**Tracked mobile power station**

**Who needs it and why**
- Rental yards, small contractors, field labs and event crews need mains power where there is none.
- A battery that lasts a working morning is too heavy to carry. This one drives itself there on tracks, with one person steering by radio.
- We sell it from our catalogue, so it must work as delivered, without site engineering.

**Power**
- 8 kWh battery, 3 kW output at 110 V AC.
- At least four ground-fault-protected receptacles, NEMA 5-20, sheltered from rain while in use.
- USB charging and a work light.
- Recharges from a NEMA L5-30 locking cord or from solar panels. It must not drive off while charging.

**Driving**
- At least 0.8 m/s on the level.
- Climbs, and holds with power off, a 15 degree ramp with full cargo.
- Turns on the spot on dry concrete with full cargo.
- At least 35 mm clear under everything between the tracks.
- Stops within 1 s of losing the radio signal. An emergency stop is within reach of a person walking behind.
- Can be pushed by hand when the battery is flat.

**Size, mass and cargo**
- At most 750 mm long, 700 mm wide and 600 mm high, over every knob and bolt.
- At most 105 kg empty.
- 25 kg of lashed cargo on top.

**Environment**
- Outdoors on mud, gravel and wet grass; IP22.

**Volume and making**
- 300 a year.
- Our works machines, forms, welds and finishes metal. Regular suppliers cover castings, forgings, extrusions, plastics, rubber, gears, printed parts and electronics.

# The design

**What the brief asks of the drive**

I take 92 kg empty and 25 kg of cargo: 117 kg, or 1,148 N. The track's cords run at a radius of 93.5 mm round the sprocket. Rolling drag on soft ground is taken as a tenth of the weight.

- 15 degree ramp: 297 N of slope pull gives 297 / 2 x 0.0935 = 13.9 N m per sprocket. Drag adds 5.2, so 19 N m.
- Turn on the spot: with friction 0.8 and 426 mm of track on the ground, the resisting moment is 0.8 x 1,148 x 0.426 / 4 = 98 N m. Over the 414 mm between tracks that is 236 N a side, or 22 N m. With drag it is 27.5 N m.

So turning sizes the drive, not climbing. I set 28 N m rated and 45 N m peak per side.

**Where 31 kg of cells can go**

Eight cells in series reach 33.2 V, inside the inverter's 34 V limit; a ninth would pass it. Each cell is 220 x 72 x 110 mm and holds 275 Ah, which takes a nickel-rich type at 578 Wh per litre.

One row of eight would be 8 x 74 = 592 mm long. With the 255 mm inverter ahead of it that makes 847 mm, over the 750 allowed. Beside the row the inverter would fit, but then all 31 kg of cells would lie to one side of the middle. Two rows of four take 296 mm of length and 450 mm of width, which fits a tub 545 mm wide.

Putting the pack down between the tracks would lower the centre of mass. But two rows are wider than the 346 mm between the frame's inner plates, and a single row of 592 mm would run into the motors, whose brakes reach to about 30 mm from the robot's middle. The pack therefore sits on the tub's floor, above the drives; the higher centre of mass leaves stops downhill to be tested.

**Thirty to one, and still pushable**

A 350 W brushless motor gives 1.1 N m at 3,000 rpm. Through 30:1 at 94% that is 31 N m, and 100 rpm at the sprocket, or 0.98 m/s.

A worm would give 30:1 in one stage, but such a worm normally won't run backward, so a flat robot couldn't be pushed. One spur stage with a 12-tooth pinion would need 360 teeth: 288 mm across at module 0.8, wider than the 180 mm sprocket. Two spur stages do it: 12:72 at module 0.8 and 13:65 at module 1.

A spring-applied 0.7 N m brake on the motor gives 21 N m at the sprocket, against the 13.9 N m that a parked robot needs on the ramp. A hand lever releases it for pushing.

At peak the second mesh carries 45 / 0.0325 / cos 20° = 1.47 kN. The layshaft's 608 bearing, next to that mesh, takes about 0.96 kN. The output shaft runs in two 6004 bearings. Their carrier reaches into the sprocket, so the track's middle is only 10 mm beyond the middle of the outer bearing.

Gears and layshaft are hobbed and case-hardened 16MnCr5. Case, covers and carrier are machined from 6061, since every seat in them has a close fit.

**Tracks and wheels**

The tracks are bought: corded rubber, 137 mm wide, 24 links of 58.7 mm. Ten links pass for each turn of the sprocket. Its star points push the lugs on both sides while a narrow rim runs between the lug rows.

Sprockets, idlers and rollers are moulded in PA6-GF30. The year needs 600, 600 and 1,200 of them, and their ribs and hollow points suit a mould that parts in the web's middle, with 1 degree of draft on rims and ribs. The idler's axle slides 20 mm in slots to tension the track. There is no suspension: at walking pace I accept the harder ride.

**Frame and tub**

Each track's rollers and idler run between a 6 mm inner plate and a 3 mm outer plate, both S355; the inner plate alone carries the gear motor and sprocket. Two 40 mm square tubes join the inner plates. Four posts and two angles carry the tub.

The tub is 1.2 mm DC01, laser cut, bent and welded, on a 1.5 mm floor. At 300 a year a mould over 650 mm long isn't justified, and steel also gives an earth for inlet, inverter and lid. Runners of 3 mm double the floor along its bolts.

The rack is box tube bolted to the lid. With all 25 kg at the middle of one crossbar, 250 N over 428 mm gives 27 N m and about 40 MPa at the drilled middle section. S235 yields at 235. Over each rail the bar is notched down to the top 4 mm of its height, so there its strength rests on the welds to the rail.

**Heat, rain and plugs**

At 3 kW and 90% efficiency the inverter sheds 333 W. Two fans are to move 15 L/s, which that heat warms by about 19 K. A bulkhead round the inverter's intake and the deck's upturned front keep this air away from the intake and the controls. Air enters by two filter vents.

Three duplex outlets stand in a recess 40 mm deep. The hood stands out 35 mm, which leaves 69 mm for a plug and its cord with the hood on. Without the recess the hood would stand out 40 mm further.

**Cables and safety circuits**

At a 24 V pack the inverter draws 3,000 / 0.9 / 24 = 139 A of the battery board's 150 A; fans, lamp, USB and stop circuit add about 5. The main path is 35 mm² cable with a 200 A fuse and an isolator. Motor leads enter by two glands in the floor, behind the guard.

The rear stop button cuts the drive contactor and both brake coils. A relay contact in the inverter sits in the same circuit and opens when mains or solar is live, so the robot can't pull on a live charging cord. A contact in the radio receiver sits there too. The stop button on the hand transmitter opens it at once; a lost signal opens it after 1 s, when the robot already stands.

**Assembly and service**

1. Weld and coat the frame; screw on the finished gear motors.
2. Lay each endless track round its loose wheels on the bench and slide the set on together. Fix the sprocket with its end bolt, then fit the outer plate, axles and adjusters.
3. Bolt on the tub with four M8.
4. Lower in the clamped pack and bolt it from below with four M6. Then fit inverter, fans, deck and wiring.
5. Fit guard, hood, lid and rack.

Ten bolts free the lid with its rack. A track comes off sideways together with its wheels, after the outer plate and the sprocket's end bolt.

**Check against the brief**

- 8 kWh: met. 8 x 3.66 V x 275 Ah = 8.05 kWh. Cells of 260 Ah would give only 7.6.
- 3 kW at 110 V: met at the nominal 29.3 V, with 114 A against the battery's 150, while the robot stands still; driving as well could pass that. Near empty, 144 A rests on a guessed 90% efficiency: the supplier must confirm it, or the battery's cut-off voltage must rise. The temperature rise is to be tested.
- Receptacles: met, six against four, with the hood on. USB and light: met, two twin sockets and an 8 W lamp.
- Charging by L5-30 and solar, with driving locked out: met, by two inlets and the inverter's relay contact.
- Speed: met, 0.98 m/s against 0.8.
- Ramp: met, 19 N m against 28 rated; the brakes hold 21 against 13.9.
- Turn on the spot: to be tested. 27.5 against 28 N m leaves nothing for grippier ground except the short-time peak. If that isn't enough, the motors and second gear stage must grow.
- Clearance: met, 42 mm against 35, at the lower edge of the right gear cover; 65 mm under the guard.
- Signal loss: met. The receiver ends its pulses after 0.2 s, and the boards are set to slow at 1.5 m/s² when these fail: 0.2 + 0.98 / 1.5 = 0.85 s, with 1 s allowed. A receiver that acts in 0.5 s, with the 1 m/s² of normal stops, would take 1.5 s.
- Emergency stop: met for reach, by the stop button on the transmitter in the operator's hand. The one on the rear panel is only 412 mm up, so with that alone the operator would have to stoop. The stop by radio is to be tested, and the radio set costs more for it.
- Pushing by hand: both levers free the drives; the push that it takes is to be tested.
- Size: met, 675 x 596 x 506 mm over stop button, hood, toggle and rack bolts; the limit is 750 x 700 x 600.
- Mass: met. The nominal figure is 86 kg; the sum of the pieces is nearer 92, and 105 is allowed.
- Cargo: 25 kg is well within the strength of a crossbar's middle, 40 against 235 MPa; the notched corners over the rails are to be tested.
- Mud, gravel and wet grass: the tracks press with only 1,148 / (2 x 0.137 x 0.426) = 9.8 kPa; their grip is to be tested.
- IP22: to be tested.

Two weak spots remain. The second gear stage is sized for short moves; I estimate about 60 hours at full rated torque. The brief doesn't say how many it must last; for more, it needs wider gears. The centre of mass is about 265 mm up empty, and higher with cargo, so with 1 N m brakes, which give 30 N m a side, a brake stop on a steep descent would come close to lifting the uphill end. The stop buttons and a power cut apply the brakes at once, so these are weaker: 0.7 N m x 30 = 21 N m still holds the ramp's 13.9. Stops downhill take longer with them, and are to be tested with full cargo. The drive boards ramp normal stops at 1 m/s². The 1.5 m/s² on signal loss takes (297 + 117 x 1.5) / 2 x 0.0935 = 22 N m a side on the 15 degree ramp, also well below 30.

design.py (build123d, millimetres) builds the pieces and their assembly, and ends with product, the parts list, where each made piece names the folder of its shop programs. Its other words: bodies: what moves as one, the first standing still; joins: how the copies of a body hold; joints: a tree, each at 0 in the pose drawn; stops: copies that meet at the end of a range; couples: gears, screws, belts and cables; rolls: how it runs on the floor; cables: drawn only; order: each copy with the way it comes from, and how far; show: about six seconds of the product at work; along: threaded on before the wire is fixed; carries: the load of its use; yearly: how many are made in a year; spec: the ratings, loads, sizes and flows of such a product; drives: what moves each axis; tools: tool points with their payload. Part 1 of 4:

FILE: design.py
"""Tracked mobile power station: an 8 kWh battery and a 3 kW inverter in a steel tub, on two driven rubber tracks."""

import math

from build123d import *


SIDES = (1, -1)  # right (+x) first, then left; the lamp faces -y
UP, DOWN, FORE, AFT = (0, 0, 1), (0, 0, -1), (0, -1, 0), (0, 1, 0)
ON_BASE = (Align.CENTER, Align.CENTER, Align.MIN)
UNDER_TOP = (Align.CENTER, Align.CENTER, Align.MAX)
CLEAR = {3: 3.4, 4: 4.5, 5: 5.5, 6: 6.6, 8: 9}  # clearance holes
CLINCH_HOLE = {4: 5.4, 6: 8.7}  # holes for self-clinching nuts
STANDOFF_D = 4.2  # self-clinching standoff M3, and its hole

# ---- Tub
TUB_W, TUB_L, TUB_R, TUB_T, FLOOR_T = 545, 654, 18, 1.2, 1.5
TUB_Z, TUB_H = 243, 231.8  # the lid lies on the wall's edge
FLOOR_Z = TUB_Z + FLOOR_T  # the floor's upper face
FRONT, SIDE = -TUB_L / 2, TUB_W / 2
SEAM, SEAM_X = 0.4, 200  # root gap of welded seams; where the wall closes at the rear
RUNNER_X, RUNNER_W, RUNNER_T = 93, 30, 3
RUNNER_Z = TUB_Z - RUNNER_T
DRAINS, DRAIN_D = ((-66, -312), (0, 312)), 6  # one at each end
BAFFLE_X, BAFFLE_Y, BAFFLE_W, BAFFLE_L, BAFFLE_H = -76, -324, 44, 26, 10
FAN_RECESS_W, FAN_RECESS_H, FAN_RECESS_DEEP, FAN_RECESS_Z = 200, 63, 17, 406
FAN_XS = (65.5, -65.5)
GRILLE_RINGS, GRILLE_SLOT, GRILLE_SPOKE = (5, 11, 17, 23), 4, 2
REAR_RECESS_W, REAR_RECESS_H, REAR_RECESS_DEEP, REAR_RECESS_Z = 400, 60, 28, 412  # the stop button's head stands 11 out of it
AERIAL_X, STOP_X, START_X, GAUGE_X, AC_SWITCH_X, ISOLATOR_X = -170, -110, -45, 0, 50, 165
AERIAL_D, STOP_D, START_D, GAUGE_D, AC_SWITCH_D, ISOLATOR_D = 12, 22, 19, 28, 20, 22  # their threaded necks
STUD_PITCH, STUD_D, STUD_L = 24, 16, 52  # the isolator's four terminals
LAMP_W, LAMP_H, LAMP_T, LAMP_Z, LAMP_SCREWS = 248, 65, 4, 320, (228, 48)
LENS_W, LENS_H, LENS_TOP, LED_W, LED_H, LAMP_SPOT = 212, 62, 8, 204, 53, (11, 1)
LAMP_LEAD_X, LAMP_LEAD_D = -95, 10

# ---- Lid and rack
LID_T, LID_PLAY, LID_TOP, SKIRT_Z = 1.2, 1.8, 476, 445  # 1 a side is left over the nuts' heads and both coats; the wall's free edge springs out to the skirt at under 100 N a bolt
LID_W, LID_L, LID_R = TUB_W + 2 * (LID_PLAY + LID_T), TUB_L + 2 * (LID_PLAY + LID_T), TUB_R + LID_PLAY + LID_T
LID_BOLT_Z, LID_BOLT_XS, LID_BOLT_YS = 455, (-150, 150), (-246, 0, 246)
LID_HOLE, RACK_HOLE, PACK_HOLE = 7.5, 7, 8  # for M6, wide enough for welded work
RIVET_NUT_HOLE, RIVET_NUT_HEAD, RIVET_NUT_L, RIVET_NUT_THREAD = 9, 0.6, 13.9, 6.5  # blind rivet nut M6; its length under the head
RACK_WALL, RACK_R, CAP_T = 1.5, 2, 1.5
RAIL_X, RAIL_W, RAIL_H, RAIL_L = 214, 40, 20, 655
BAR_W, BAR_H, BAR_L, BAR_TOP, BAR_YS = 30, 20, 547, 500, (-300, -100, 100, 300)
BAR_HOLES = ((8, (0,)), (5, (-245, -176, -106, -36, 36, 106, 176, 245)))
NOTCH_W, NOTCH_H = RAIL_W + 0.6, LID_TOP + RAIL_H - (BAR_TOP - BAR_H)  # where a crossbar straddles a rail
SLEEVE_D, SLEEVE_WALL, SLEEVE_HOLE = 12, 2.5, 12.3  # keep the bolts from crushing the tubes
RACK_SLEEVE_L = BAR_TOP - LID_TOP - 2 * RACK_WALL
RAIL_HOLES = ((14, (0, 262)), (4, (-242, -172, -32, 32, 172, 228)))
RACK_DRAIN, RAIL_DRAINS, BAR_DRAIN_XS = 4, ((-310, -6), (310, -6)), (-245, 0, 245)  # rain runs out of the tubes

# ---- Hood over the sockets
HOOD_T, HOOD_L, HOOD_OUT, HOOD_Z, HOOD_EAVES, HOOD_FLANGE = 1.2, 464, 35, 258, 375, 14
HOOD_TAB_W, HOOD_SCREW_Z, HOOD_PIN_Z = 18, 417, 362
HOOD_PIN_Y = HOOD_L / 2 + 8
PIN_SHANK, PIN_NECK, PIN_NECK_L, PIN_HEAD, PIN_L, KEYHOLE_PLAY, HOOD_DROP = 3, 4, 1.8, 7, 3, 1, 8
HOOD_SEAL, HOOD_SEAL_L, HOOD_SEAL_SQUEEZE = 6, 458, 1  # foam wedge between the roof's edge and the wall
SOCKET_W, SOCKET_H, SOCKET_DEEP, SOCKET_Y, SOCKET_Z = 186, 112, 40, -133, 316  # leaves 69 for a plug and its cord under the hood
OUTLET_YS = (-157, -111, -65)
OUTLET_FACE, OUTLET_SCREWS, OUTLET_YOKE, OUTLET_SCREW_D = (33.5, 67), 96.8, 106, 3.5  # duplex GFCI outlet to NEMA WD 6: opening, tapped No. 6-32 plate holes, yoke
USB_PORTS, USB_D, OUTLET_BREAKERS, BREAKER_D = ((-202, 284), (-202, 324)), 28, ((-193, 357), (-211, 357)), 11
PANEL_PLAY, PANEL_NUT_H, PORT_DEEP = 0.4, 5, 28  # round units in their holes

# ---- Left wall: air inlets and charging inlets
VENTS, VENT_S, VENT_CUT, VENT_SCREWS, VENT_T, VENT_DEEP = ((-215, 330), (200, 330)), 150, 125, 137, 4, 14  # for the inverter, for the battery
VENT_MOUTH, VENT_SLATS, VENT_MAT = 118, 14, 5
INLET, INLET_D, INLET_DEEP, INLET_FLANGE, INLET_T, INLET_PCD, INLET_WELL = (-85, 404), 54, 51, 78, 3, 68, (46, 26)  # flanged inlet NEMA L5-30P
INLET_BREAKER, SOLAR, SOLAR_BREAKER, SOLAR_D, TOGGLE_D, TOGGLE_H = (-20, 415), (35, 415), (85, 415), 24, 12, 16

# ---- Guard
GUARD_T, GUARD_R, GUARD_TAB_W, GUARD_W = 2, 8, 177, 112
GUARD_TOP, GUARD_KNEE_Z, GUARD_TOE_Y, GUARD_Z, GUARD_TOE_R = 258, 218, -289, 65, 16
GUARD_SCREW_XS, GUARD_SCREW_Z = (-60, 0, 60), 250
GUARD_BOLT_XS = (-35, 35)

# ---- Tracks and wheels
TRACK_X, TRACK_W, BELT_T, TREAD_H, LINKS = 207, 137, 7, 16, 24
CHEVRON = ((0, -14), (10, -14), (36, 3), (TRACK_W / 2 - 1, 12))  # half a tread bar: across, along
BLOCK = ((0, 14), (8, 14), (15, 20))  # half a centre block
LUG_H, LUG_GAP, LUG_W, LUG_T, LUG_TIP = 26, 27, 36, 42, 3
SIPE_XS, SIPE_W, SIPE_DEEP = (38, 55), 1.5, 3  # cuts across the bars
FIRST_LUG = 20  # behind the sprocket's lowest point
SPROCKET_Y, SPROCKET_R, TEETH = -213, 90, 10
IDLER_Y, IDLER_R = 213, 80
ROLLER_YS, ROLLER_R = (-45, 72), 56
BELT_Z = TREAD_H + BELT_T  # the wheels run at this height
SPROCKET_Z, IDLER_Z, ROLLER_Z = BELT_Z + SPROCKET_R, BELT_Z + IDLER_R, BELT_Z + ROLLER_R
RIM_W, WEB_T, RIB_T, DRAFT = 23, 3.6, 2.8, 1
SLOPE = math.tan(math.radians(DRAFT))
STAR_W, STAR_TIP_R, STAR_ROOT_R, POINT_R, POINT_BASE = 50, 89.5, 60, 5, 20
SPROCKET_BORE, BOSS_D = 52, 11.5
HUB_BOLT_R, HUB_BOLT_ANGLES = 32, (10, 130, 250)
LIMITER_D, LIMITER_L = 7, 24  # steel sleeves take the hub bolts' pull off the plastic
WHEEL_HUB_L, WHEEL_SEAT_FIT = 40, 0.1
IDLER_BOLT, ROLLER_BOLT = 16, 8
TENSION = (-3, 17)  # travel of the idler's axle
ADJUSTER_EYE, ADJUSTER_T, ADJUSTER_L, ADJUSTER_OFF = 30, 3, 72, 7
LUG_Y, TENSION_LUG, TENSION_LUG_T = 174, (18, 14), 4

# ---- Frame
PLATE_T, OUTER_T, PLATE_GAP = 6, 3, 56  # the star passes the inner plate with 3
INNER_X, OUTER_X = TRACK_X - PLATE_GAP / 2 - PLATE_T, TRACK_X + PLATE_GAP / 2  # the plates' inboard faces
PLATE_Z, PLATE_TOP, PLATE_FRONT, PLATE_REAR, PLATE_CHAMFER = 64, 146, -117, 250, 20
PLATE_HEAD_R, PLATE_MOUTH, PLATE_WAIST, PLATE_WAIST_Z = 68, 52, (-95, 85), 108
CROSS_YS, CROSS_S, CROSS_WALL, CROSS_Z = (-125, 110), 40, 1.5, GUARD_Z + GUARD_T
GUARD_SLEEVE_L = CROSS_S - CROSS_WALL
POST_S, POST_WALL = 25, 1.5
SPLASH_W, SPLASH_H, SPLASH_NOTCH = 272, 88, (24, 28)
BEAM_S, BEAM_T, BEAM_FRONT, BEAM_REAR = 30, 3, -295, 322
POST_X = RUNNER_X + BEAM_S / 2 - BEAM_T - POST_S / 2
POST_L = RUNNER_Z - BEAM_T - CROSS_Z - CROSS_S
TUB_BOLT_YS = (-175, -88)

# ---- Gear motor. Its z runs outward from the robot's middle along the sprocket's axis, its x toward the motor.
MOTOR_OFFSET, MOTOR_DIP = 30, 10
MOTOR_END, MOTOR_FACE, CAN_R, FIN_R, FINS, BAND_L, BAND_SEAM = 70, 135, 51, 54.5, 60, 12, 5
TIE_R, TIE_RIB_R, TIE_RIB_L, TIES, TIE_RISE = 53, 4.5, 63, 5, 4  # the foremost rib stands TIE_RISE degrees above level
MOTOR_SPIGOT, MOTOR_SHAFT, MOTOR_FLAT, MOTOR_LEAD_ANGLE = 26, 10, 4, 180
MOTOR_L, BELL_L, ROTOR_R, LEAD_Z = MOTOR_FACE - MOTOR_END, 9, 25, -53
BRAKE_D, BRAKE_L, BRAKE_PCD, BRAKE_ANGLES = 76, 37, 66, (0, 120, 240)
LEVER_L, LEVER_W, LEVER_T, LEVER_GRIP, LEVER_SPINDLE, LEVER_ANGLE, LEVER_SWING = 75, 12, 4, 42, 12, 60, 25  # the brake's hand release
MODULE_1, PINION_1, WHEEL_1, WHEEL_1_W = 0.8, 12, 72, 6  # first stage
MODULE_2, PINION_2, WHEEL_2, WHEEL_2_W = 1, 13, 65, 11  # second stage
SHIFT, BACKLASH = 0.3, 0.06  # pinions are shifted out, wheels in
CENTRES_1, CENTRES_2 = MODULE_1 * (PINION_1 + WHEEL_1) / 2, MODULE_2 * (PINION_2 + WHEEL_2) / 2
LAY_ANGLE = math.acos((CENTRES_2**2 + MOTOR_OFFSET**2 - CENTRES_1**2) / (2 * CENTRES_2 * MOTOR_OFFSET))
LAY_AT, MOTOR_AT = (CENTRES_2 * math.cos(LAY_ANGLE), CENTRES_2 * math.sin(LAY_ANGLE)), (MOTOR_OFFSET, 0)
COVER_T, COVER_R, CASE_WALL, CASE_DEEP = 8, 57.5, 8, 22  # case
CASE_FACE, CASE_H = MOTOR_FACE + COVER_T, CASE_DEEP + CASE_WALL
CASE_FLOOR = CASE_FACE + CASE_DEEP
GEAR_ROOMS = (((0, 0), 35), (LAY_AT, 31), (MOTOR_AT, 9))
MOUNTS = ((-7, 56), (-41, 24), (-41, -24), (-7, -56))
CASE_SCREWS, DOWELS = ((58, 8), (-41, 0), (26, -36)), ((46, -16), (-25, 42))
CASE_RIM = ((CASE_SCREWS[0], 9), (LAY_AT, 35.5), *((at, 7) for at in MOUNTS), (CASE_SCREWS[2], 12))
COVER_RIM = ((MOTOR_AT, COVER_R), *CASE_RIM[1:-1])
DOWEL_D, DOWEL_L, COUNTERBORE, SPOT_FACE = 4, 10, (8, 6), (11, 4)
BEARINGS = {"698": (8, 19, 6), "608": (8, 22, 7), "6002": (15, 32, 9), "6004": (20, 42, 12)}  # ISO 15: bore, outside, width
RELIEF_D, RELIEF, CASE_RELIEF = 15, 0.5, 0.3  # frees the layshaft's inner rings: its depth in the cover, in the case
CASE_SEAT_L = 6.7  # depth of the seat for the 608 at the layshaft's pinion end
LAY_SEAT_D, LAY_PRESS, LAY_PINION_W, WHEEL_1_HUB, FLOAT = 10, 0.025, 12.2, (20, 8.5), 0.2
CARRIER_D, CARRIER_L, FLANGE_D, FLANGE_T, FLANGE_PCD = 50, 48, 72, 4, 62
FLANGE_ANGLES = tuple(range(30, 390, 60))
BEARING_ZS = (5, 26)  # the output bearings, from the case's floor
SEAL_D, SEAL_W, SEAL_Z, CARRIER_SHOULDER_D = 42, 7, 40.5, 38  # shaft seal DIN 3760, 32 x 42 x 7
BORE_CLIP, SHAFT_CLIP = (44.5, 1.85, 1.75), (19, 1.3, 1.2)  # DIN 472 42 and DIN 471 20: groove, its width, ring
SHAFT_START, SHAFT_L, SHAFT_COLLAR_D, WHEEL_2_AT, WHEEL_2_HUB = 150.2, 83.5, 25, 153, (32, 17)
HUB_SEAT_D, HUB_NOSE, HUB_BOSS_D, HUB_D, HUB_T = 20, (26, 1), 32, 78, 5  # seat, nose and boss
HUB_START = CASE_FLOOR + BEARING_ZS[1] + BEARINGS["6004"][2]  # its nose bears on the outer bearing's inner ring
HUB_L = TRACK_X - WEB_T / 2 + LIMITER_L + HUB_T - HUB_START
KEY_W, KEY_SUNK, KEY_OVER = 6, 3.5, 2.8  # DIN 6885
GEAR_KEY_L, GEAR_KEY_Z, HUB_KEY_L, HUB_KEY_Z = 16, 161.2, 28, 218.5  # at the drive's peak their flanks bear 112 and 82 MPa
END_THREAD, END_DRILL = 20, 25  # M8 in the shaft's end: depth of thread and of hole
END_WASHER_D, END_WASHER_T, END_WASHER_HOLE = 30, 5, 8.4
LAY_START, LAY_PINION_Z = CASE_FACE - BEARINGS["698"][2] + FLOAT, BEARINGS["698"][2] + 0.5 + WHEEL_1_HUB[1]  # the 698 floats in the cover
PINION_BEARING_Z = CASE_FLOOR + CASE_SEAT_L - BEARINGS["608"][2]  # the 608 is pressed home on its seat's shoulder
LEAD_IN, SMALL_LEAD_IN = 0.5, 0.3
SEAT_PLAY, DOWEL_PRESS, HOUSING_FIT, JOURNAL_FIT = 0.02, 0.02, 0.02, 0.006  # each bearing of the reducer has one tight ring (N7 or k5) and one that slides in
WHEEL_2_BORE = BEARINGS["6004"][0] + 0.03  # slides over the journal

# ---- Battery
CELL_W, CELL_T, CELL_H, CELL_X, SEPARATOR_T = 220, 72, 110, 115, 1
FOAM_T, CELL_GAP = 3, 2  # foam between the rows and under the hold-down bars; what the rods squeeze it to
CELL_PITCH, PACK_FRONT = CELL_T + CELL_GAP, -7
CELL_YS = tuple(PACK_FRONT + SEPARATOR_T + CELL_T / 2 + k * CELL_PITCH for k in range(4))
PACK_REAR = CELL_YS[3] + CELL_T / 2 + SEPARATOR_T
PACK_Y = (PACK_FRONT + PACK_REAR) / 2
CELL_Z, POLE_H, POLE_X = FLOOR_Z + SEPARATOR_T, 3, CELL_X - CELL_PITCH / 2
POLE_Z = CELL_Z + CELL_H + POLE_H
BUSBAR_W, BUSBAR_T, BUSBAR_HUMP, POLE_THREAD, LUG_REACH, LUG_TOP = 25, 2, 9, 10, 20, 22
TAP_T, TAP_D, TAP_REACH, TAP_HOLE = 0.8, 4, 24, 4  # fused ring terminal: palm, barrel, stud to the barrel's end; its lead's way through a bar
TAP_Z = POLE_Z + BUSBAR_T + TAP_D / 2
END_W, END_T, END_H, END_WALL, END_WEB, END_Z = 478, 16, 112, 2, 1.5, FLOOR_Z + RIVET_NUT_HEAD
ROD_XS, ROD_HEIGHTS, ROD_WEBS, ROD_L, ROD_SLEEVE_D, ROD_SLEEVE_L = (-230, 0, 230), (24, 88), 11, 348, 9, 295
ROD_ZS = tuple(END_Z + height for height in ROD_HEIGHTS)
SEPARATOR_HOLE, PACK_PLAY = ROD_SLEEVE_D + 0.5, 2  # slots take up the scatter of the cells' thickness
HOLD_X, HOLD_S, HOLD_L, HOLD_COUNTERBORE, HOLD_FOAM_L = 150, 20, PACK_REAR - PACK_FRONT + 2 * END_T, (13, 8), 290
HOLD_Z = END_Z + END_H + RIVET_NUT_HEAD
PACK_BOLT_YS = (PACK_FRONT - END_T / 2, PACK_REAR + END_T / 2)
BEAM_HOLES = ((CLEAR[8], TUB_BOLT_YS), (PACK_HOLE, PACK_BOLT_YS))

# ---- Deck, inverter and controls
LINER_T, LINER_LIP, LINER_HOLE = 0.5, 3, 10  # the sheet under the deck
DECK_W, DECK_T, DECK_Z, DECK_FRONT, PARTITION_TOP = 424, 2, HOLD_Z + HOLD_S + LINER_T, -125, 464
DECK_TOP, MAIN_Z = DECK_Z + DECK_T, 429  # the battery cables run at this height
LUG_WINDOW, TAP_WINDOW = ((0, 17), 104, 36), ((-105, 73), 52, 16)  # middle, width, length
DECK_SCREW_YS, DECK_THREAD = (5, 275), 12
DECK_SCREWS = tuple((i * HOLD_X, y) for y in DECK_SCREW_YS for i in SIDES)
DECK_UNITS = {  # middle, width, length, height, pitch of the two screws along x
    "Main fuse": ((CELL_PITCH / 2, 142), 32, 96, 48, 48),
    "Fuse block": ((150, 180), 76, 56, 34, 90),
    "Contactor": ((140, 35), 44, 44, 42, 58),
    "Precharge resistor": ((92, 80), 28, 16, 14, 42),
    "Converter": ((165, 112), 60, 56, 30, 74),
    "Receiver": ((-100, 45), 44, 26, 16, 58),
}
EAR_T, EAR_W = 3, 14
BOARD_T, BOARD_R, BOARD_HOLE, BOARD_EDGE = 1.6, 3, 3.2, 5
BMS_AT, BMS_SIZE, BMS_STANDOFF = (-108, 148), (180, 120), 6
BMS_TERMINALS, GAP_PAD = ((71.5, -22), (-22, -22)), (25, -22, 60, 64)
BMS_PLUG, BMS_PANEL_PLUG, BMS_SENSE_PLUG = (-62, -52), (-40, 52), (40, 52)
TERMINAL_PINS = (5, 2.54, 1.5)  # pins a row, their pitch and holes
DRIVER_PLUGS = {"plus": (33.2, 37), "minus": (26, 37), "motor": (22, -37), "sensors": (-11.5, -39), "command": (-36, 39), "brake": (-33, -39)}
DRIVER_XS, DRIVER_Y, DRIVER_SIZE, DRIVER_STANDOFF = (120, -120), -68, (110, 90), 10
INVERTER_W, INVERTER_L, INVERTER_H, INVERTER_X, INVERTER_Y = 367, 255, 103, -30, -180  # 44 of air before its intake, 48 to 118 behind its exhaust
INVERTER_STUDS, INVERTER_EAR, INVERTER_SLOTS = (390, 120), 12, (224, 16, 90)  # pitches; the ears beyond the studs; field of air slots: width, from, to
FOOT_W, FOOT_H, FOOT_L = 20, 10, 250
INVERTER_Z = FLOOR_Z + FOOT_H
INVERTER_TOP = INVERTER_Z + INVERTER_H
INVERTER_POSTS, POST_Y, TERMINAL_H = (66, BMS_AT[0] + BMS_TERMINALS[1][0]), -190, 10  # plus, minus
INVERTER_IN, INVERTER_OUT, INVERTER_BLOCK = (-185, -190), (125, -202), (36, 50, 16)  # terminal blocks: mains and solar; 110 V, remote switch and relay contact
BULKHEAD_T, BULKHEAD_FRONT, BULKHEAD_REAR = 1.5, -322, -36
GLAND_X, GLAND_Y, GLAND_D = 45, -38, 20
GROMMET_HOLE, GROMMET_BORE = 25, 19
PARTITION_HOLES = {"charging": (-191.5, INLET_BREAKER[1]), "minus": (INVERTER_POSTS[1], MAIN_Z), "plus": (INVERTER_POSTS[0], MAIN_Z), "12 V": (186, 404)}
EARTH_AT, LID_EARTH_AT = (245, -275), (170, -10)
TAG_T, TAG_D, TAG_REACH = 1.7, 5.5, 18  # ring terminal 6 mm2, M6: palm, barrel, stud to the barrel's end

# ---- Fans, 60 x 60 x 25
FAN_S, FAN_T, FAN_P, FAN_HOLE, FAN_FLANGE, FAN_BORE, FAN_HUB, FAN_BLADES, FAN_ARM = 60, 25, 50, 4.3, 4, 57, 31, 7, 3


# ================================================================ Sketches and places that several pieces use
def polar(r, degrees, about=(0, 0)):
    return (about[0] + r * math.cos(math.radians(degrees)), about[1] + r * math.sin(math.radians(degrees)))


def facing(point, way, x_dir=None):
    """The place at a point whose z points that way."""
    return Location(Plane(point, x_dir=x_dir, z_dir=way))


def corners(width, length, about=(0, 0)):
    return [(about[0] + i * width / 2, about[1] + j * length / 2) for i in SIDES for j in SIDES]


def bent_strip(path, t, radii):
    """Section of bent sheet. The metal lies left of the path; radii are the bends' inside radii."""
    points = [Vector(p) for p in path]
    ways = [(b - a).normalized() for a, b in zip(points, points[1:])]
    lefts = [Vector(-w.Y, w.X) for w in ways]
    others = [p + (a + b) * (t / (1 + a.dot(b))) for p, a, b in zip(points, [lefts[0], *lefts], [*lefts, lefts[-1]])]
    with BuildSketch(mode=Mode.PRIVATE) as strip:
        with BuildLine():
            Polyline(*points, *others[::-1], close=True)
        make_face()
        for k, r in enumerate(radii, 1):
            outside, inside = (points[k], others[k]) if ways[k - 1].cross(ways[k]).Z > 0 else (others[k], points[k])
            fillet(strip.vertices().sort_by_distance(inside)[0], r)
            fillet(strip.vertices().sort_by_distance(outside)[0], r + t)
    return strip.sketch


def wrap(circles):
    """Where a taut line round the circles (centre, radius), taken anticlockwise, meets and leaves each: (centre, radius, from, to)."""
    leaves = []
    for (a, ra), (b, rb) in zip(circles, [*circles[1:], circles[0]]):
        leaves.append(math.degrees(math.atan2(b[1] - a[1], b[0] - a[0]) - math.acos((ra - rb) / math.dist(a, b))))
    return [(c, r, leaves[k - 1], leaves[k - 1] + (leaves[k] - leaves[k - 1]) % 360) for k, (c, r) in enumerate(circles)]


def wrapped(circles):
    """The face inside that line."""
    arcs = wrap(circles)
    with BuildSketch(mode=Mode.PRIVATE) as face:
        with BuildLine():
            for (c, r, start, end), (next_c, next_r, next_start, _) in zip(arcs, [*arcs[1:], arcs[0]]):
                CenterArc(c, r, start, end - start)
                Line(polar(r, end, c), polar(next_r, next_start, next_c))
        make_face()
    return face.sketch


def half_section(*points):
    """Half the section of a round piece, from (radius, z) points, to be revolved about z."""
    with BuildSketch(Plane.XZ, mode=Mode.PRIVATE) as section:
        with BuildLine():
            Polyline(*points, close=True)
        make_face()
    return section.sketch


def ring(bore, outside, height):
    """Sleeves, washers and bearing rings; with no bore, pins and studs."""
    with BuildPart() as part:
        revolve(half_section((bore / 2, 0), (outside / 2, 0), (outside / 2, height), (bore / 2, height)), Axis.Z)
    return part.part


def tip_diameter(module, teeth, shift):
    return module * (teeth + 2 + 2 * shift)


def gear_outline(module, teeth, shift):
    """Involute spur gear, 20 degrees, with a tooth on +x."""
    pressure = math.radians(20)
    pitch_r, tip_r = module * teeth / 2, tip_diameter(module, teeth, shift) / 2
    base_r, root_r = pitch_r * math.cos(pressure), tip_r - 2.25 * module
    thick = module * (math.pi / 2 + 2 * shift * math.tan(pressure)) - BACKLASH

    def half_angle(r):
        roll = math.acos(min(base_r / r, 1))
        return math.degrees(thick / (2 * pitch_r) + math.tan(pressure) - pressure - math.tan(roll) + roll)

    low = max(base_r, root_r + 0.2 * module)
    radii = [low + (tip_r - low) * f for f in (0, 0.15, 0.4, 0.7, 1)]
    step, foot = 360 / teeth, half_angle(low) + math.degrees(0.08 * module / root_r)
    with BuildLine(mode=Mode.PRIVATE) as tooth:
        for hand in SIDES:
            Line(polar(root_r, hand * foot), polar(low, hand * half_angle(low)))
            Spline(*[polar(r, hand * half_angle(r)) for r in radii])
        CenterArc((0, 0), tip_r, -half_angle(tip_r), 2 * half_angle(tip_r))
        CenterArc((0, 0), root_r, foot, step - 2 * foot)
    return Face(Wire([edge.rotate(Axis.Z, k * step) for k in range(teeth) for edge in tooth.edges()]))


def meshing(angle, teeth, centre, other_teeth, other_centre):
    """The angle at which the other gear meshes with a gear that stands at this angle."""
    line = math.degrees(math.atan2(other_centre[1] - centre[1], other_centre[0] - centre[0]))
    return line + 180 - (180 + (angle - line) * teeth) / other_teeth


def drive_place(side):
    """The gear motor's own frame. The left unit is the right one turned over."""
    return facing((0, SPROCKET_Y, SPROCKET_Z), (side, 0, 0), (0, *polar(1, 180 + MOTOR_DIP)))


def drive_angle(side, angle):
    """An angle seen from the right (0 aft, 90 up), in the gear motor's frame."""
    return side * (angle - 180 - MOTOR_DIP)


def tie_angles(side):
    return [drive_angle(side, 180 - TIE_RISE - k * 360 / TIES) for k in range(TIES)]


def board_holes(size, about=(0, 0)):
    return corners(size[0] - 2 * BOARD_EDGE, size[1] - 2 * BOARD_EDGE, about)


def unit_screws(name):
    """The two screws that hold a unit on the deck."""
    (x, y), *_, pitch = DECK_UNITS[name]
    return [(x + i * pitch / 2, y) for i in SIDES]


def lid_bolts(out):
    """Point and outward way of each bolt round the lid, that far outside the tub's wall."""
    ends = [((x, j * (TUB_L / 2 + out), LID_BOLT_Z), (0, j, 0)) for j in SIDES for x in LID_BOLT_XS]
    return ends + [((i * (SIDE + out), y, LID_BOLT_Z), (i, 0, 0)) for i in SIDES for y in LID_BOLT_YS]


RACK_BOLTS = [(i * RAIL_X, y) for i in SIDES for y in BAR_YS]
TUB_BOLTS, PACK_BOLTS = ([(i * RUNNER_X, y) for y in ys for i in SIDES] for ys in (TUB_BOLT_YS, PACK_BOLT_YS))
HOLD_SCREWS = [(i * HOLD_X, y) for y in PACK_BOLT_YS for i in SIDES]
INVERTER_FEET = corners(*INVERTER_STUDS, (INVERTER_X, INVERTER_Y))
GLANDS = [(i * GLAND_X, GLAND_Y) for i in SIDES]
DRIVER_HOLES = [at for x in DRIVER_XS for at in board_holes(DRIVER_SIZE, (x, DRIVER_Y))]
LAMP_HOLES = corners(*LAMP_SCREWS, (0, LAMP_Z))
OUTLET_HOLES = [(y, SOCKET_Z + i * OUTLET_SCREWS / 2) for y in OUTLET_YS for i in SIDES]
VENT_HOLES = [at for vent in VENTS for at in corners(VENT_SCREWS, VENT_SCREWS, vent)]
INLET_ANGLES = (30, 150, 270)
INLET_HOLES = [polar(INLET_PCD / 2, a, INLET) for a in INLET_ANGLES]
UNIT_SCREWS = [at for name in DECK_UNITS for at in unit_screws(name)]
SOCKET_PORTS = [*((at, BREAKER_D) for at in OUTLET_BREAKERS), *((at, USB_D) for at in USB_PORTS)]
LEFT_PORTS = [(INLET, INLET_D), (INLET_BREAKER, BREAKER_D), (SOLAR, SOLAR_D), (SOLAR_BREAKER, TOGGLE_D)]
REAR_PORTS = [(AERIAL_X, AERIAL_D), (STOP_X, STOP_D), (START_X, START_D), (GAUGE_X, GAUGE_D), (AC_SWITCH_X, AC_SWITCH_D), (ISOLATOR_X, ISOLATOR_D)]


# ================================================================ Tub, lid, rack and covers
def make_tub_wall():
    """One strip, bent round the four corners and welded at the rear. z = 0 is its lower edge."""
    front, right, left, rear = Plane.XZ.offset(TUB_L / 2), Plane.YZ.offset(SIDE), Plane.YZ.offset(TUB_T - SIDE), Plane.XZ.offset(FRONT + TUB_T)
    with BuildPart() as wall:
        with BuildSketch():
            RectangleRounded(TUB_W, TUB_L, TUB_R)
            RectangleRounded(TUB_W - 2 * TUB_T, TUB_L - 2 * TUB_T, TUB_R - TUB_T, mode=Mode.SUBTRACT)
            with Locations((SEAM_X, TUB_L / 2)):
                Rectangle(SEAM, 4 * TUB_T, mode=Mode.SUBTRACT)
        extrude(amount=TUB_H)
        with BuildSketch(front), Locations((0, -TUB_Z)):
            with Locations((0, FAN_RECESS_Z)):
                Rectangle(FAN_RECESS_W, FAN_RECESS_H)
            with Locations(*LAMP_HOLES, *[(x, GUARD_SCREW_Z) for x in GUARD_SCREW_XS]):
                Circle(CLINCH_HOLE[4] / 2)
            with Locations((LAMP_LEAD_X, LAMP_Z)):
                Circle(LAMP_LEAD_D / 2)
        extrude(amount=-TUB_T, mode=Mode.SUBTRACT)
        with BuildSketch(left), Locations((0, -TUB_Z)):
            with Locations(*VENTS):
                Rectangle(VENT_CUT, VENT_CUT)
            with Locations(*VENT_HOLES, *INLET_HOLES):
                Circle(CLINCH_HOLE[4] / 2)
            for at, d in LEFT_PORTS:
                with Locations(at):
                    Circle((d + PANEL_PLAY) / 2)
        extrude(amount=-TUB_T, mode=Mode.SUBTRACT)
        with BuildSketch(right), Locations((0, -TUB_Z)):  # under the hood
            with Locations((SOCKET_Y, SOCKET_Z)):
                Rectangle(SOCKET_W, SOCKET_H)
            with Locations((0, HOOD_SCREW_Z)):
                Circle(CLINCH_HOLE[6] / 2)
            with Locations(*[(j * HOOD_PIN_Y, HOOD_PIN_Z) for j in SIDES]):
                Circle(PIN_SHANK / 2)
        extrude(amount=-TUB_T, mode=Mode.SUBTRACT)
        with BuildSketch(rear), Locations((0, REAR_RECESS_Z - TUB_Z)):
            Rectangle(REAR_RECESS_W, REAR_RECESS_H)
        extrude(amount=-TUB_T, mode=Mode.SUBTRACT)
        with Locations(*[Pos(0, 0, -TUB_Z) * facing(*bolt) for bolt in lid_bolts(0)]):
            Hole(RIVET_NUT_HOLE / 2, 2 * TUB_T)
    return wall.part


def make_tub_floor():
    holes = [(TUB_BOLTS, CLEAR[8]), (PACK_BOLTS, PACK_HOLE), ([*INVERTER_FEET, EARTH_AT], 6), (DRAINS, DRAIN_D), (GLANDS, GLAND_D + PANEL_PLAY)]
    with BuildPart() as floor:
        with BuildSketch():
            RectangleRounded(TUB_W - 2 * TUB_T, TUB_L - 2 * TUB_T, TUB_R - TUB_T)
            for places, d in holes:
                with Locations(*places):
                    Circle(d / 2, mode=Mode.SUBTRACT)
        extrude(amount=FLOOR_T)
    return floor.part


def make_floor_runner():
    """Doubles the floor where it is bolted to the frame."""
    with BuildPart() as runner:
        with BuildSketch():
            RectangleRounded(RUNNER_W, TUB_L - 2 * TUB_T, 2)
            with Locations(*[(0, y) for y in TUB_BOLT_YS + PACK_BOLT_YS]):
                Circle(CLEAR[8] / 2, mode=Mode.SUBTRACT)
        extrude(amount=RUNNER_T)
    return runner.part


def make_drain_baffle():
    """Keeps splashes out of a drain hole in the floor."""
    with BuildPart() as baffle:
        with BuildSketch(Plane.YZ):
            add(bent_strip([(BAFFLE_L, 0), (0, 0), (0, -BAFFLE_H)], TUB_T, [TUB_T]))
        extrude(amount=BAFFLE_W / 2, both=True)
    return baffle.part


def pan(width, height, deep):
    """A tray that stands behind a window of the wall. z = 0 is its inner face; the four sides rise to z = deep."""
    with BuildPart(mode=Mode.PRIVATE) as tray:
        for plane, span, across in ((Plane.XZ, width, height), (Plane.YZ, height, width)):
            half = span / 2 + TUB_T
            with BuildSketch(plane):
                add(bent_strip([(-half, deep), (-half, -TUB_T), (half, -TUB_T), (half, deep)], TUB_T, [TUB_T] * 2))
            extrude(amount=across / 2 - TUB_T, both=True)
            with BuildSketch(plane), Locations((0, deep)), GridLocations(span + TUB_T, 0, 2, 1):  # the sides close up to the corners
                Rectangle(TUB_T, deep - 2 * TUB_T, align=(Align.CENTER, Align.MAX))
            extrude(amount=across / 2 - SEAM / 2, both=True)
    return tray.part


def make_fan_recess():
    with BuildSketch() as grille:
        for r in GRILLE_RINGS[::-1]:
            Circle(r + GRILLE_SLOT)
            Circle(r, mode=Mode.SUBTRACT)
        for angle in (0, 90):
            Rectangle(FAN_S, GRILLE_SPOKE, rotation=angle, mode=Mode.SUBTRACT)
        with Locations(*corners(FAN_P, FAN_P)):
            Circle(CLEAR[3] / 2)
    with BuildPart() as recess:
        add(pan(FAN_RECESS_W, FAN_RECESS_H, FAN_RECESS_DEEP - TUB_T))
        with BuildSketch(), Locations(*[(x, 0) for x in FAN_XS]):
            add(grille.sketch)
        extrude(amount=-TUB_T, mode=Mode.SUBTRACT)
    return recess.part


def make_switch_recess():
    """Shelters switches, gauge and aerial; only the stop button's head is meant to be struck. Its x runs along -x"""
    with BuildPart() as recess:
        add(pan(REAR_RECESS_W, REAR_RECESS_H, REAR_RECESS_DEEP - TUB_T))
        for x, d in REAR_PORTS:
            with Locations((-x, 0)):
                Hole((d + PANEL_PLAY) / 2)
    return recess.part


def make_socket_recess():
    """Sets the sockets back, so that the hood goes on over plugs. Its x runs aft"""
    with BuildPart() as recess:
        add(pan(SOCKET_W, SOCKET_H, SOCKET_DEEP - TUB_T))
        with BuildSketch(), Locations((-SOCKET_Y, -SOCKET_Z)):
            with Locations(*[(y, SOCKET_Z) for y in OUTLET_YS]):
                Rectangle(*OUTLET_FACE)
            with Locations(*OUTLET_HOLES):
                Circle((OUTLET_SCREW_D + PANEL_PLAY) / 2)
            for at, d in SOCKET_PORTS:
                with Locations(at):
                    Circle((d + PANEL_PLAY) / 2)
        extrude(amount=-TUB_T, mode=Mode.SUBTRACT)
    return recess.part


def make_lid_top():
    with BuildPart() as top:
        with BuildSketch():
            RectangleRounded(LID_W, LID_L, LID_R)
            with Locations(*RACK_BOLTS):
                Circle(CLINCH_HOLE[6] / 2, mode=Mode.SUBTRACT)
            with Locations(LID_EARTH_AT):
                Circle(6 / 2, mode=Mode.SUBTRACT)
        extrude(amount=LID_T)
    return top.part


def make_lid_skirt():
    with BuildPart() as skirt:
        with BuildSketch():
            RectangleRounded(LID_W, LID_L, LID_R)
            RectangleRounded(LID_W - 2 * LID_T, LID_L - 2 * LID_T, LID_R - LID_T, mode=Mode.SUBTRACT)
            with Locations((0, LID_L / 2)):
                Rectangle(SEAM, 4 * LID_T, mode=Mode.SUBTRACT)
        extrude(amount=LID_TOP - LID_T - SKIRT_Z)
        with Locations(*[Pos(0, 0, -SKIRT_Z) * facing(*bolt) for bolt in lid_bolts(LID_PLAY + LID_T)]):
            Hole(LID_HOLE / 2, 2 * LID_T)
    return skirt.part


def box_tube(width, height, wall, length, plane):
    """Cold-formed tube along the plane's normal, to both sides."""
    with BuildPart(mode=Mode.PRIVATE) as tube:
        with BuildSketch(plane):
            RectangleRounded(width, height, wall + 0.5)
            RectangleRounded(width - 2 * wall, height - 2 * wall, 0.5, mode=Mode.SUBTRACT)
        extrude(amount=length / 2, both=True)
    return tube.part


def make_rail():
    with BuildPart() as rail:
        add(box_tube(RAIL_W, RAIL_H, RACK_WALL, RAIL_L, Plane.XZ))
        with Locations(*[(0, y) for y in BAR_YS]):
            Hole(RACK_HOLE / 2)
        with Locations(*[facing((0, *at), (1, 0, 0)) for at in RAIL_DRAINS]):
            Hole(RACK_DRAIN / 2)
        for d, ys in (*RAIL_HOLES, (SLEEVE_HOLE, BAR_YS)):  # for lashing, fittings and the sleeves, in the upper wall
            with Locations(*[(0, y, RAIL_H / 2) for y in ys]):
                Hole(d / 2, 2 * RACK_WALL)
    return rail.part


def make_crossbar():
    with BuildPart() as bar:
        add(box_tube(BAR_W, BAR_H, RACK_WALL, BAR_L, Plane.YZ))
        with Locations(*[(i * RAIL_X, 0, -BAR_H / 2) for i in SIDES]):
            Box(NOTCH_W, 2 * BAR_W, NOTCH_H, align=ON_BASE, mode=Mode.SUBTRACT)
        for d, xs in (*BAR_HOLES, (RACK_HOLE, (-RAIL_X, RAIL_X))):
            with Locations(*[(x, 0, BAR_H / 2) for x in xs]):
                Hole(d / 2, 2 * RACK_WALL)
        with Locations(*[(x, 0) for x in BAR_DRAIN_XS]):
            Hole(RACK_DRAIN / 2)
    return bar.part


def make_rack_sleeve():
    return ring(SLEEVE_D - 2 * SLEEVE_WALL, SLEEVE_D, RACK_SLEEVE_L)


def end_cap(width, height):
    with BuildPart() as cap:
        with BuildSketch():
            RectangleRounded(width, height, RACK_R)
        extrude(amount=CAP_T)
    return cap.part


def make_rail_cap():
    return end_cap(RAIL_W, RAIL_H)


def make_crossbar_cap():
    return end_cap(BAR_W, BAR_H)


def make_hood():
    """Rain hood. It hangs on two keyholes and a thumb screw locks it, over the plugs; their cords leave by its open underside. x = 0 lies on the tub's wall, z = 0 is its lower edge."""
    t, half, eaves, screw = HOOD_T, HOOD_L / 2, HOOD_EAVES - HOOD_Z, HOOD_SCREW_Z - HOOD_Z
    ridge, flat_half = eaves + HOOD_OUT - t, half - 2 * t  # the roof rises at 45 degrees
    with BuildPart() as roof:
        with BuildSketch(Plane.XZ):
            add(bent_strip([(HOOD_OUT, 0), (HOOD_OUT, eaves), (t, ridge), (t, screw + HOOD_TAB_W / 2)], t, [t, t]))
        extrude(amount=half, both=True)
        tab_root = Plane((t, 0, ridge), x_dir=(0, 1, 0), z_dir=(-1, 0, 1)).offset(-t)
        with BuildSketch(tab_root), GridLocations(HOOD_L + HOOD_TAB_W, 0, 2, 1):  # only a tab goes on up the wall
            Rectangle(HOOD_L, HOOD_L)
        extrude(amount=HOOD_OUT, mode=Mode.SUBTRACT)
        fillet(roof.edges().filter_by(Axis.X).group_by(Axis.Z)[-1], HOOD_TAB_W / 3)
        with BuildSketch(Plane.XZ.offset(flat_half), Plane.XZ.offset(-half)):  # room for the bends of the ends
            Polygon((HOOD_OUT - 4 * t, 0), (HOOD_OUT + t, 0), (HOOD_OUT + t, eaves + 5 * t), (HOOD_OUT - 4 * t, eaves), align=None)
        extrude(amount=2 * t, mode=Mode.SUBTRACT)
    with BuildPart() as end:
        with BuildSketch():
            add(bent_strip([(HOOD_OUT, flat_half - t), (HOOD_OUT, half), (t, half), (t, half + HOOD_FLANGE)], t, [t, t]))
        extrude(amount=ridge)
        under = ridge - t * math.sqrt(2) - SEAM  # the ends fit under the roof
        with BuildSketch(Plane.XZ):
            Polygon((-t, 0), (HOOD_OUT + t, 0), (HOOD_OUT + t, eaves - 2 * t), (HOOD_OUT - 3 * t, eaves - 2 * t), (HOOD_OUT - 3 * t, under - HOOD_OUT + 4 * t),
                    (3 * t, under - 2 * t), (-t, under - 2 * t), align=None)
        extrude(amount=-HOOD_L, mode=Mode.INTERSECT)
        fillet(end.edges().filter_by(Axis.X).group_by(Axis.Y)[-1], 4)
    with BuildPart() as hood:
        add(roof.part)
        add(end.part)
        mirror(end.part, Plane.XZ)
        with BuildSketch(Plane.YZ):
            with Locations((0, screw)):
                Circle(CLEAR[6] / 2)
            with Locations(*[(j * HOOD_PIN_Y, HOOD_PIN_Z - HOOD_Z - HOOD_DROP) for j in SIDES]):
                Circle((PIN_HEAD + KEYHOLE_PLAY) / 2)
                SlotCenterPoint((0, HOOD_DROP / 2 - KEYHOLE_PLAY / 2), (0, HOOD_DROP - KEYHOLE_PLAY / 2), PIN_NECK + KEYHOLE_PLAY)
        extrude(amount=t, mode=Mode.SUBTRACT)
    return hood.part


def make_hood_seal():
    """Stuck under the roof's edge, it closes the slit to the wall. In the hood's frame"""
    top = HOOD_EAVES - HOOD_Z + HOOD_OUT - HOOD_T * math.sqrt(2)  # where the roof's underside would meet the wall
    with BuildPart() as seal:
        with BuildSketch(Plane.XZ), Locations((-HOOD_SEAL_SQUEEZE, top + HOOD_SEAL_SQUEEZE)):
            Polygon((0, 0), (0, -HOOD_SEAL), (HOOD_SEAL, -HOOD_SEAL), align=None)
        extrude(amount=HOOD_SEAL_L / 2, both=True)
    return seal.part


def hood_pin_profile():
    """Shank, neck and head, as (radius, z); z = 0 lies on the tub's wall."""
    shank, neck, head = PIN_SHANK / 2, PIN_NECK / 2, PIN_HEAD / 2
    return [(shank, -TUB_T), (shank, 0), (neck, 0), (neck, PIN_NECK_L), (head - SMALL_LEAD_IN, PIN_NECK_L), (head, PIN_NECK_L + SMALL_LEAD_IN), (head, PIN_L)]


def make_hood_pin():
    """Tapped into the wall up to its shoulder, and welded from inside."""
    with BuildPart() as pin:
        revolve(half_section((0, -TUB_T), *hood_pin_profile(), (0, PIN_L)), Axis.Z)
    return pin.part


def make_guard():
    """Skid plate before and under the brakes. y = 0 lies on the tub's front, z = 0 is its underside."""
    top, knee, tail = GUARD_TOP - GUARD_Z, GUARD_KNEE_Z - GUARD_Z, CROSS_YS[0] + CROSS_S / 2 - FRONT
    with BuildPart() as guard:
        with BuildSketch(Plane.YZ):
            add(bent_strip([(-GUARD_T, top), (-GUARD_T, knee - GUARD_T), (GUARD_TOE_Y - FRONT, 0), (tail, 0)], GUARD_T, [GUARD_T, GUARD_TOE_R]))
        extrude(amount=GUARD_W / 2, both=True)
        with BuildSketch(Plane.XZ), Locations((0, (top + knee) / 2)):
            RectangleRounded(GUARD_TAB_W, top - knee, GUARD_R)
        extrude(amount=GUARD_T)
        with Locations(*[facing((x, 0, GUARD_SCREW_Z - GUARD_Z), FORE) for x in GUARD_SCREW_XS]):
            Hole(CLEAR[4] / 2, 2 * GUARD_T)
        with BuildSketch(), Locations(*[(x, CROSS_YS[0] - FRONT) for x in GUARD_BOLT_XS]):
            SlotCenterToCenter(2, CLEAR[6], rotation=90)
        extrude(amount=GUARD_T, mode=Mode.SUBTRACT)
    return guard.part


# ================================================================ Frame
def side_plate(front):
    """What both plates of a track share: outline, roller holes and the idler's slot. Its x and y are the robot's y and z."""
    with BuildSketch(mode=Mode.PRIVATE) as plate:
        with Locations((front, PLATE_Z)):
            Rectangle(PLATE_REAR - front, PLATE_TOP - PLATE_Z, align=Align.MIN)
        chamfer(plate.vertices().group_by(Axis.X)[-1], PLATE_CHAMFER)
        fillet(plate.vertices(), 2)
        with Locations(*[(y, ROLLER_Z) for y in ROLLER_YS]):
            Circle((ROLLER_BOLT + 0.4) / 2, mode=Mode.SUBTRACT)
        with Locations((IDLER_Y + sum(TENSION) / 2, IDLER_Z)):
            SlotOverall(TENSION[1] - TENSION[0] + IDLER_BOLT + 0.3, IDLER_BOLT + 0.6, mode=Mode.SUBTRACT)
    return plate.sketch


def make_outer_plate():
    with BuildPart() as plate:
        extrude(side_plate(PLATE_FRONT), OUTER_T, dir=UP)
    return plate.part

def inner_plate_blank():
    """The inner plate as the laser leaves it."""
    rise = PLATE_TOP - PLATE_WAIST_Z
    with BuildPart() as plate:
        with BuildSketch():
            add(side_plate(SPROCKET_Y))
            with Locations(Location((SPROCKET_Y, SPROCKET_Z), 180 + MOTOR_DIP)):
                Circle(PLATE_HEAD_R)
                Circle((FLANGE_D + PANEL_PLAY) / 2, mode=Mode.SUBTRACT)
                Rectangle(2 * PLATE_HEAD_R, PLATE_MOUTH, align=(Align.MIN, Align.CENTER), mode=Mode.SUBTRACT)
            front, rear = PLATE_WAIST  # lower between the cross tubes, where the mud falls out
            Polygon((front, PLATE_TOP), (front + rise / 2, PLATE_WAIST_Z), (rear - rise / 2, PLATE_WAIST_Z), (rear, PLATE_TOP), align=None, mode=Mode.SUBTRACT)
        extrude(amount=PLATE_T)
    return plate.part


def plate_mounts():
    """The four M6 holes that take the gear motor."""
    return [polar(math.hypot(x, y), math.degrees(math.atan2(y, x)) + 180 + MOTOR_DIP, (SPROCKET_Y, SPROCKET_Z)) for x, y in MOUNTS]


def make_inner_plate():
    """Carries the gear motor on its round head, which is open forward to let it slide in."""
    with BuildPart() as plate:
        add(inner_plate_blank())
        with Locations(*plate_mounts()):
            Hole(6 / 2)
    return plate.part


def make_tension_lug():
    with BuildPart() as lug:
        with BuildSketch():
            Rectangle(*TENSION_LUG, align=(Align.CENTER, Align.MIN))
            fillet(vertices().group_by(Axis.Y)[-1], 3)
            with Locations((0, ADJUSTER_OFF)):
                Circle(CLEAR[6] / 2, mode=Mode.SUBTRACT)
        extrude(amount=TENSION_LUG_T / 2, both=True)
    return lug.part


def make_cross_tube():
    """The holes take the guard's bolts, and vent the tube while it is welded"""
    with BuildPart() as tube:
        add(box_tube(CROSS_S, CROSS_S, CROSS_WALL, 2 * INNER_X, Plane.YZ))
        with Locations(*[(x, 0, CROSS_S / 2) for x in GUARD_BOLT_XS]):
            CounterBoreHole(CLEAR[6] / 2, SLEEVE_HOLE / 2, 2 * CROSS_WALL)
        with Locations(*[(i * POST_X, 0, CROSS_S / 2) for i in SIDES]):  # vents of the posts
            Hole(CLEAR[6] / 2, 2 * CROSS_WALL)
    return tube.part


def make_guard_sleeve():
    return ring(SLEEVE_D - 2 * SLEEVE_WALL, SLEEVE_D, GUARD_SLEEVE_L)


def make_splash_plate():
    """Closes the frame behind the motors"""
    with BuildPart() as plate:
        with BuildSketch():
            RectangleRounded(SPLASH_W, SPLASH_H, 6, align=(Align.CENTER, Align.MIN))
            with Locations(*[(x, SPLASH_H) for x, _ in GLANDS]):  # the motors' leads pass here
                SlotOverall(2 * SPLASH_NOTCH[1], SPLASH_NOTCH[0], rotation=90, mode=Mode.SUBTRACT)
        extrude(amount=TUB_T)
    return plate.part


def make_post():
    with BuildPart() as post:
        add(box_tube(POST_S, POST_S, POST_WALL, POST_L, Plane.XY))
    return post.part


def make_right_beam():
    """Angle under the floor's runner, its upright leg outward"""
    with BuildPart() as beam:
        with BuildSketch(Plane.XZ.offset(-BEAM_FRONT)):
            Rectangle(BEAM_S, BEAM_T, align=Align.MAX)
            Rectangle(BEAM_T, BEAM_S, align=Align.MAX)
        extrude(amount=BEAM_FRONT - BEAM_REAR)
        for d, ys in BEAM_HOLES:
            with Locations(*[(-BEAM_S / 2, y) for y in ys]):
                Hole(d / 2)
    return beam.part


def make_left_beam():
    with BuildPart() as beam:
        mirror(make_right_beam(), Plane.YZ)
    return beam.part


# ================================================================ Wheels, moulded; z = 0 is the parting, in the middle of the web
def drafted_ring(inner, outer, width):
    """A ring that has these radii at its two ends and thickens toward the parting."""
    grow = SLOPE * width / 2
    with BuildPart(mode=Mode.PRIVATE) as ring:
        revolve(half_section((inner, -width / 2), (outer, -width / 2), (outer + grow, 0), (outer, width / 2), (inner, width / 2), (inner - grow, 0)), Axis.Z)
    return ring.part


def drafted_rib(start, end, width):
    """A radial rib along x, to both sides of the web."""
    tip, root = RIB_T / 2 - 0.3, RIB_T / 2 - 0.3 + SLOPE * width / 2
    with BuildPart(mode=Mode.PRIVATE) as rib:
        with BuildSketch(Plane.YZ.offset(start)):
            Polygon((-tip, -width / 2), (tip, -width / 2), (root, 0), (tip, width / 2), (-tip, width / 2), (-root, 0), align=None)
        extrude(amount=end - start)
    return rib.part


def rim_and_web(radius, centre):
    """centre is half the section of the wheel's middle, from the parting round to the web."""
    outer = radius - SLOPE * RIM_W / 2
    inner = outer - RIB_T - 0.4
    half = [*centre, (inner - SLOPE * (RIM_W - WEB_T) / 2, WEB_T / 2), (inner, RIM_W / 2), (outer, RIM_W / 2), (radius, 0)]
    with BuildPart(mode=Mode.PRIVATE) as wheel:
        revolve(half_section(*half, *[(r, -z) for r, z in half[-2:0:-1]]), Axis.Z)
    return wheel.part


def star_point(inset):
    """One point of the sprocket's star, drawn that far inside its outer face at the parting."""
    return wrapped([((STAR_TIP_R - POINT_R, 0), POINT_R - inset), ((STAR_ROOT_R - RIB_T, 0), POINT_BASE / 2 - inset)])


def make_sprocket():
    """The star's round tips push the track's lugs at their roots, on both sides; the rim runs between the two rows."""
    grow, ring_r = SLOPE * STAR_W / 2, HUB_D / 2 + 0.15
    boss_h = LIMITER_L - WEB_T / 2
    with BuildPart() as point:
        loft([star_point(0), Pos(0, 0, STAR_W / 2) * star_point(grow)], ruled=True)
        loft([star_point(2 * grow + RIB_T), Pos(0, 0, STAR_W / 2) * star_point(grow + RIB_T)], ruled=True, mode=Mode.SUBTRACT)
        Cylinder(STAR_ROOT_R - RIB_T / 2, 2 * STAR_W, mode=Mode.SUBTRACT)
        mirror(about=Plane.XY)
    spoke = drafted_rib(ring_r + 1, STAR_ROOT_R - 1, STAR_W - 2)
    with BuildPart() as sprocket:
        add(rim_and_web(SPROCKET_R, [(SPROCKET_BORE / 2, 0), (SPROCKET_BORE / 2, WEB_T / 2)]))
        for r in (ring_r, STAR_ROOT_R - RIB_T):
            add(drafted_ring(r, r + RIB_T, STAR_W))
        with PolarLocations(0, TEETH):
            add(point.part)
        with PolarLocations(0, TEETH, 180 / TEETH):
            add(spoke)
        for angle in HUB_BOLT_ANGLES:  # the hub's disc lies on three bosses, inside the ring
            with BuildSketch(), Locations(Location(polar(HUB_BOLT_R, angle), angle)):
                Circle(BOSS_D / 2)
                Rectangle(ring_r + 1.5 - HUB_BOLT_R, 6, align=(Align.MIN, Align.CENTER))
            extrude(amount=boss_h, taper=DRAFT / 2)
            with Locations(Pos(polar(HUB_BOLT_R, angle)) * Pos(0, 0, -WEB_T / 2)):
                Cone(LIMITER_D / 2, LIMITER_D / 2 + 0.25, LIMITER_L, align=ON_BASE, mode=Mode.SUBTRACT)
    return sprocket.part


def wheel_bore(bearing):
    """Half the bore of a free wheel's hub, as (radius, z), from the parting outward."""
    _, outside, width = BEARINGS[bearing]
    seat, end = (outside - WHEEL_SEAT_FIT) / 2, WHEEL_HUB_L / 2
    return [(seat - 1.35, 0), (seat - 1.2, end - width), (seat, end - width), (seat, end - LEAD_IN), (seat + LEAD_IN, end)]


def ribbed_wheel(radius, bearing, ribs, ring_r=None):
    """A ribbed disc with a bearing seat at each end of its hub."""
    bore, end = wheel_bore(bearing), WHEEL_HUB_L / 2
    seat = bore[2][0]
    rib = drafted_rib(seat + 1.5, radius - 2, RIM_W - 3)
    with BuildPart() as wheel:
        add(rim_and_web(radius, [*bore, (seat + RIB_T, end), (seat + RIB_T + SLOPE * (end - WEB_T / 2), WEB_T / 2)]))
        if ring_r:
            add(drafted_ring(ring_r, ring_r + RIB_T - 0.6, RIM_W - 2))
        with PolarLocations(0, ribs):
            add(rib)
    return wheel.part


def make_idler():
    return ribbed_wheel(IDLER_R, "6004", 12, 48)


def make_roller():
    return ribbed_wheel(ROLLER_R, "6002", 8)


def bush_profile(bearing, bolt):
    """Bore and outside of an axle bush. Two meet in the wheel's middle and take the bolt's pull; their collars locate the bearings."""
    seat, collar = (BEARINGS[bearing][0] - SEAT_PLAY) / 2, BEARINGS[bearing][0] * 2 / 3
    shoulder, end = WHEEL_HUB_L / 2 + FLOAT / 2, PLATE_GAP / 2
    collar = math.floor(collar)
    return bolt + 0.25, [(seat - LEAD_IN, 0), (seat, LEAD_IN), (seat, shoulder), (collar, shoulder), (collar, end - LEAD_IN), (collar - LEAD_IN, end)]


def axle_bush(bearing, bolt):
    bore, outside = bush_profile(bearing, bolt)
    with BuildPart() as bush:
        revolve(half_section((bore / 2, 0), *outside, (bore / 2, PLATE_GAP / 2)), Axis.Z)
    return bush.part


def make_idler_bush():
    return axle_bush("6004", IDLER_BOLT)


def make_roller_bush():
    return axle_bush("6002", ROLLER_BOLT)


# ================================================================ Reducer, 30 : 1 in two spur stages
# The second stage is sized for short moves: at the rated 28 N m its flanks bear 1600 MPa with all load factors, and 16MnCr5 bears 1900 for the 60 hours that are spent there.
def mouth_of(builder, centre, d):
    """The edge where a bore of about this diameter begins."""
    return min(builder.edges().filter_by(GeomType.CIRCLE), key=lambda edge: (edge.arc_center - centre).length + abs(edge.radius - d / 2))


def gear_cover(side):
    """Plate between motor and gears. z = 0 is the motor's face. The two hands differ in how the motor is clocked."""
    _, outside, width = BEARINGS["698"]
    with BuildPart() as cover:
        extrude(wrapped(COVER_RIM), COVER_T, dir=UP)
        with Locations(MOTOR_AT):
            Hole(MOTOR_SPIGOT / 2)
        with Locations((*LAY_AT, COVER_T)):
            Hole((outside + SEAT_PLAY) / 2, width)
            Hole(RELIEF_D / 2, width + RELIEF)
        with Locations(*MOUNTS):
            Hole(CLEAR[6] / 2)
            Cylinder(SPOT_FACE[0] / 2, SPOT_FACE[1], align=ON_BASE, mode=Mode.SUBTRACT)
        with Locations(*[polar(TIE_R, a, MOTOR_AT) for a in tie_angles(side)], *CASE_SCREWS):
            Hole(4 / 2)  # M4
        with Locations(*DOWELS):
            Hole((DOWEL_D + SEAT_PLAY) / 2)
        chamfer([mouth_of(cover, (*MOTOR_AT, 0), MOTOR_SPIGOT), mouth_of(cover, (*LAY_AT, COVER_T), outside)], LEAD_IN)
    return cover.part


def make_right_gear_cover():
    return gear_cover(1)


def make_left_gear_cover():
    return gear_cover(-1)


def make_gear_case():
    """z = 0 is the joint with the cover. Liquid gasket seals it, the carrier's flange and the motor's face; the gears run in grease."""
    outside = BEARINGS["608"][1]
    with BuildPart() as case:
        extrude(wrapped(CASE_RIM), CASE_H, dir=UP)
        for at, r in GEAR_ROOMS:
            with Locations(at):
                Cylinder(r, CASE_DEEP, align=ON_BASE, mode=Mode.SUBTRACT)
        Hole(CARRIER_D / 2)
        with Locations(facing((*LAY_AT, CASE_DEEP), DOWN)):
            Cylinder((outside - HOUSING_FIT) / 2, CASE_SEAT_L, align=UNDER_TOP, mode=Mode.SUBTRACT)
            Cylinder(RELIEF_D / 2, CASE_SEAT_L + CASE_RELIEF, align=UNDER_TOP, mode=Mode.SUBTRACT)
        with Locations(*MOUNTS):
            Hole(CLEAR[6] / 2)
        with Locations(*[(*at, CASE_H) for at in CASE_SCREWS]):
            CounterBoreHole(CLEAR[4] / 2, COUNTERBORE[0] / 2, COUNTERBORE[1])
        with Locations(*[(*polar(FLANGE_PCD / 2, a), CASE_H) for a in FLANGE_ANGLES]):
            Hole(4 / 2, CASE_WALL)  # M4
        with Locations(*DOWELS):
            Cylinder((DOWEL_D - DOWEL_PRESS) / 2, DOWEL_L + 1, align=ON_BASE, mode=Mode.SUBTRACT)
        chamfer([mouth_of(case, (0, 0, CASE_H), CARRIER_D), mouth_of(case, (*LAY_AT, CASE_DEEP), outside)], LEAD_IN)
    return case.part
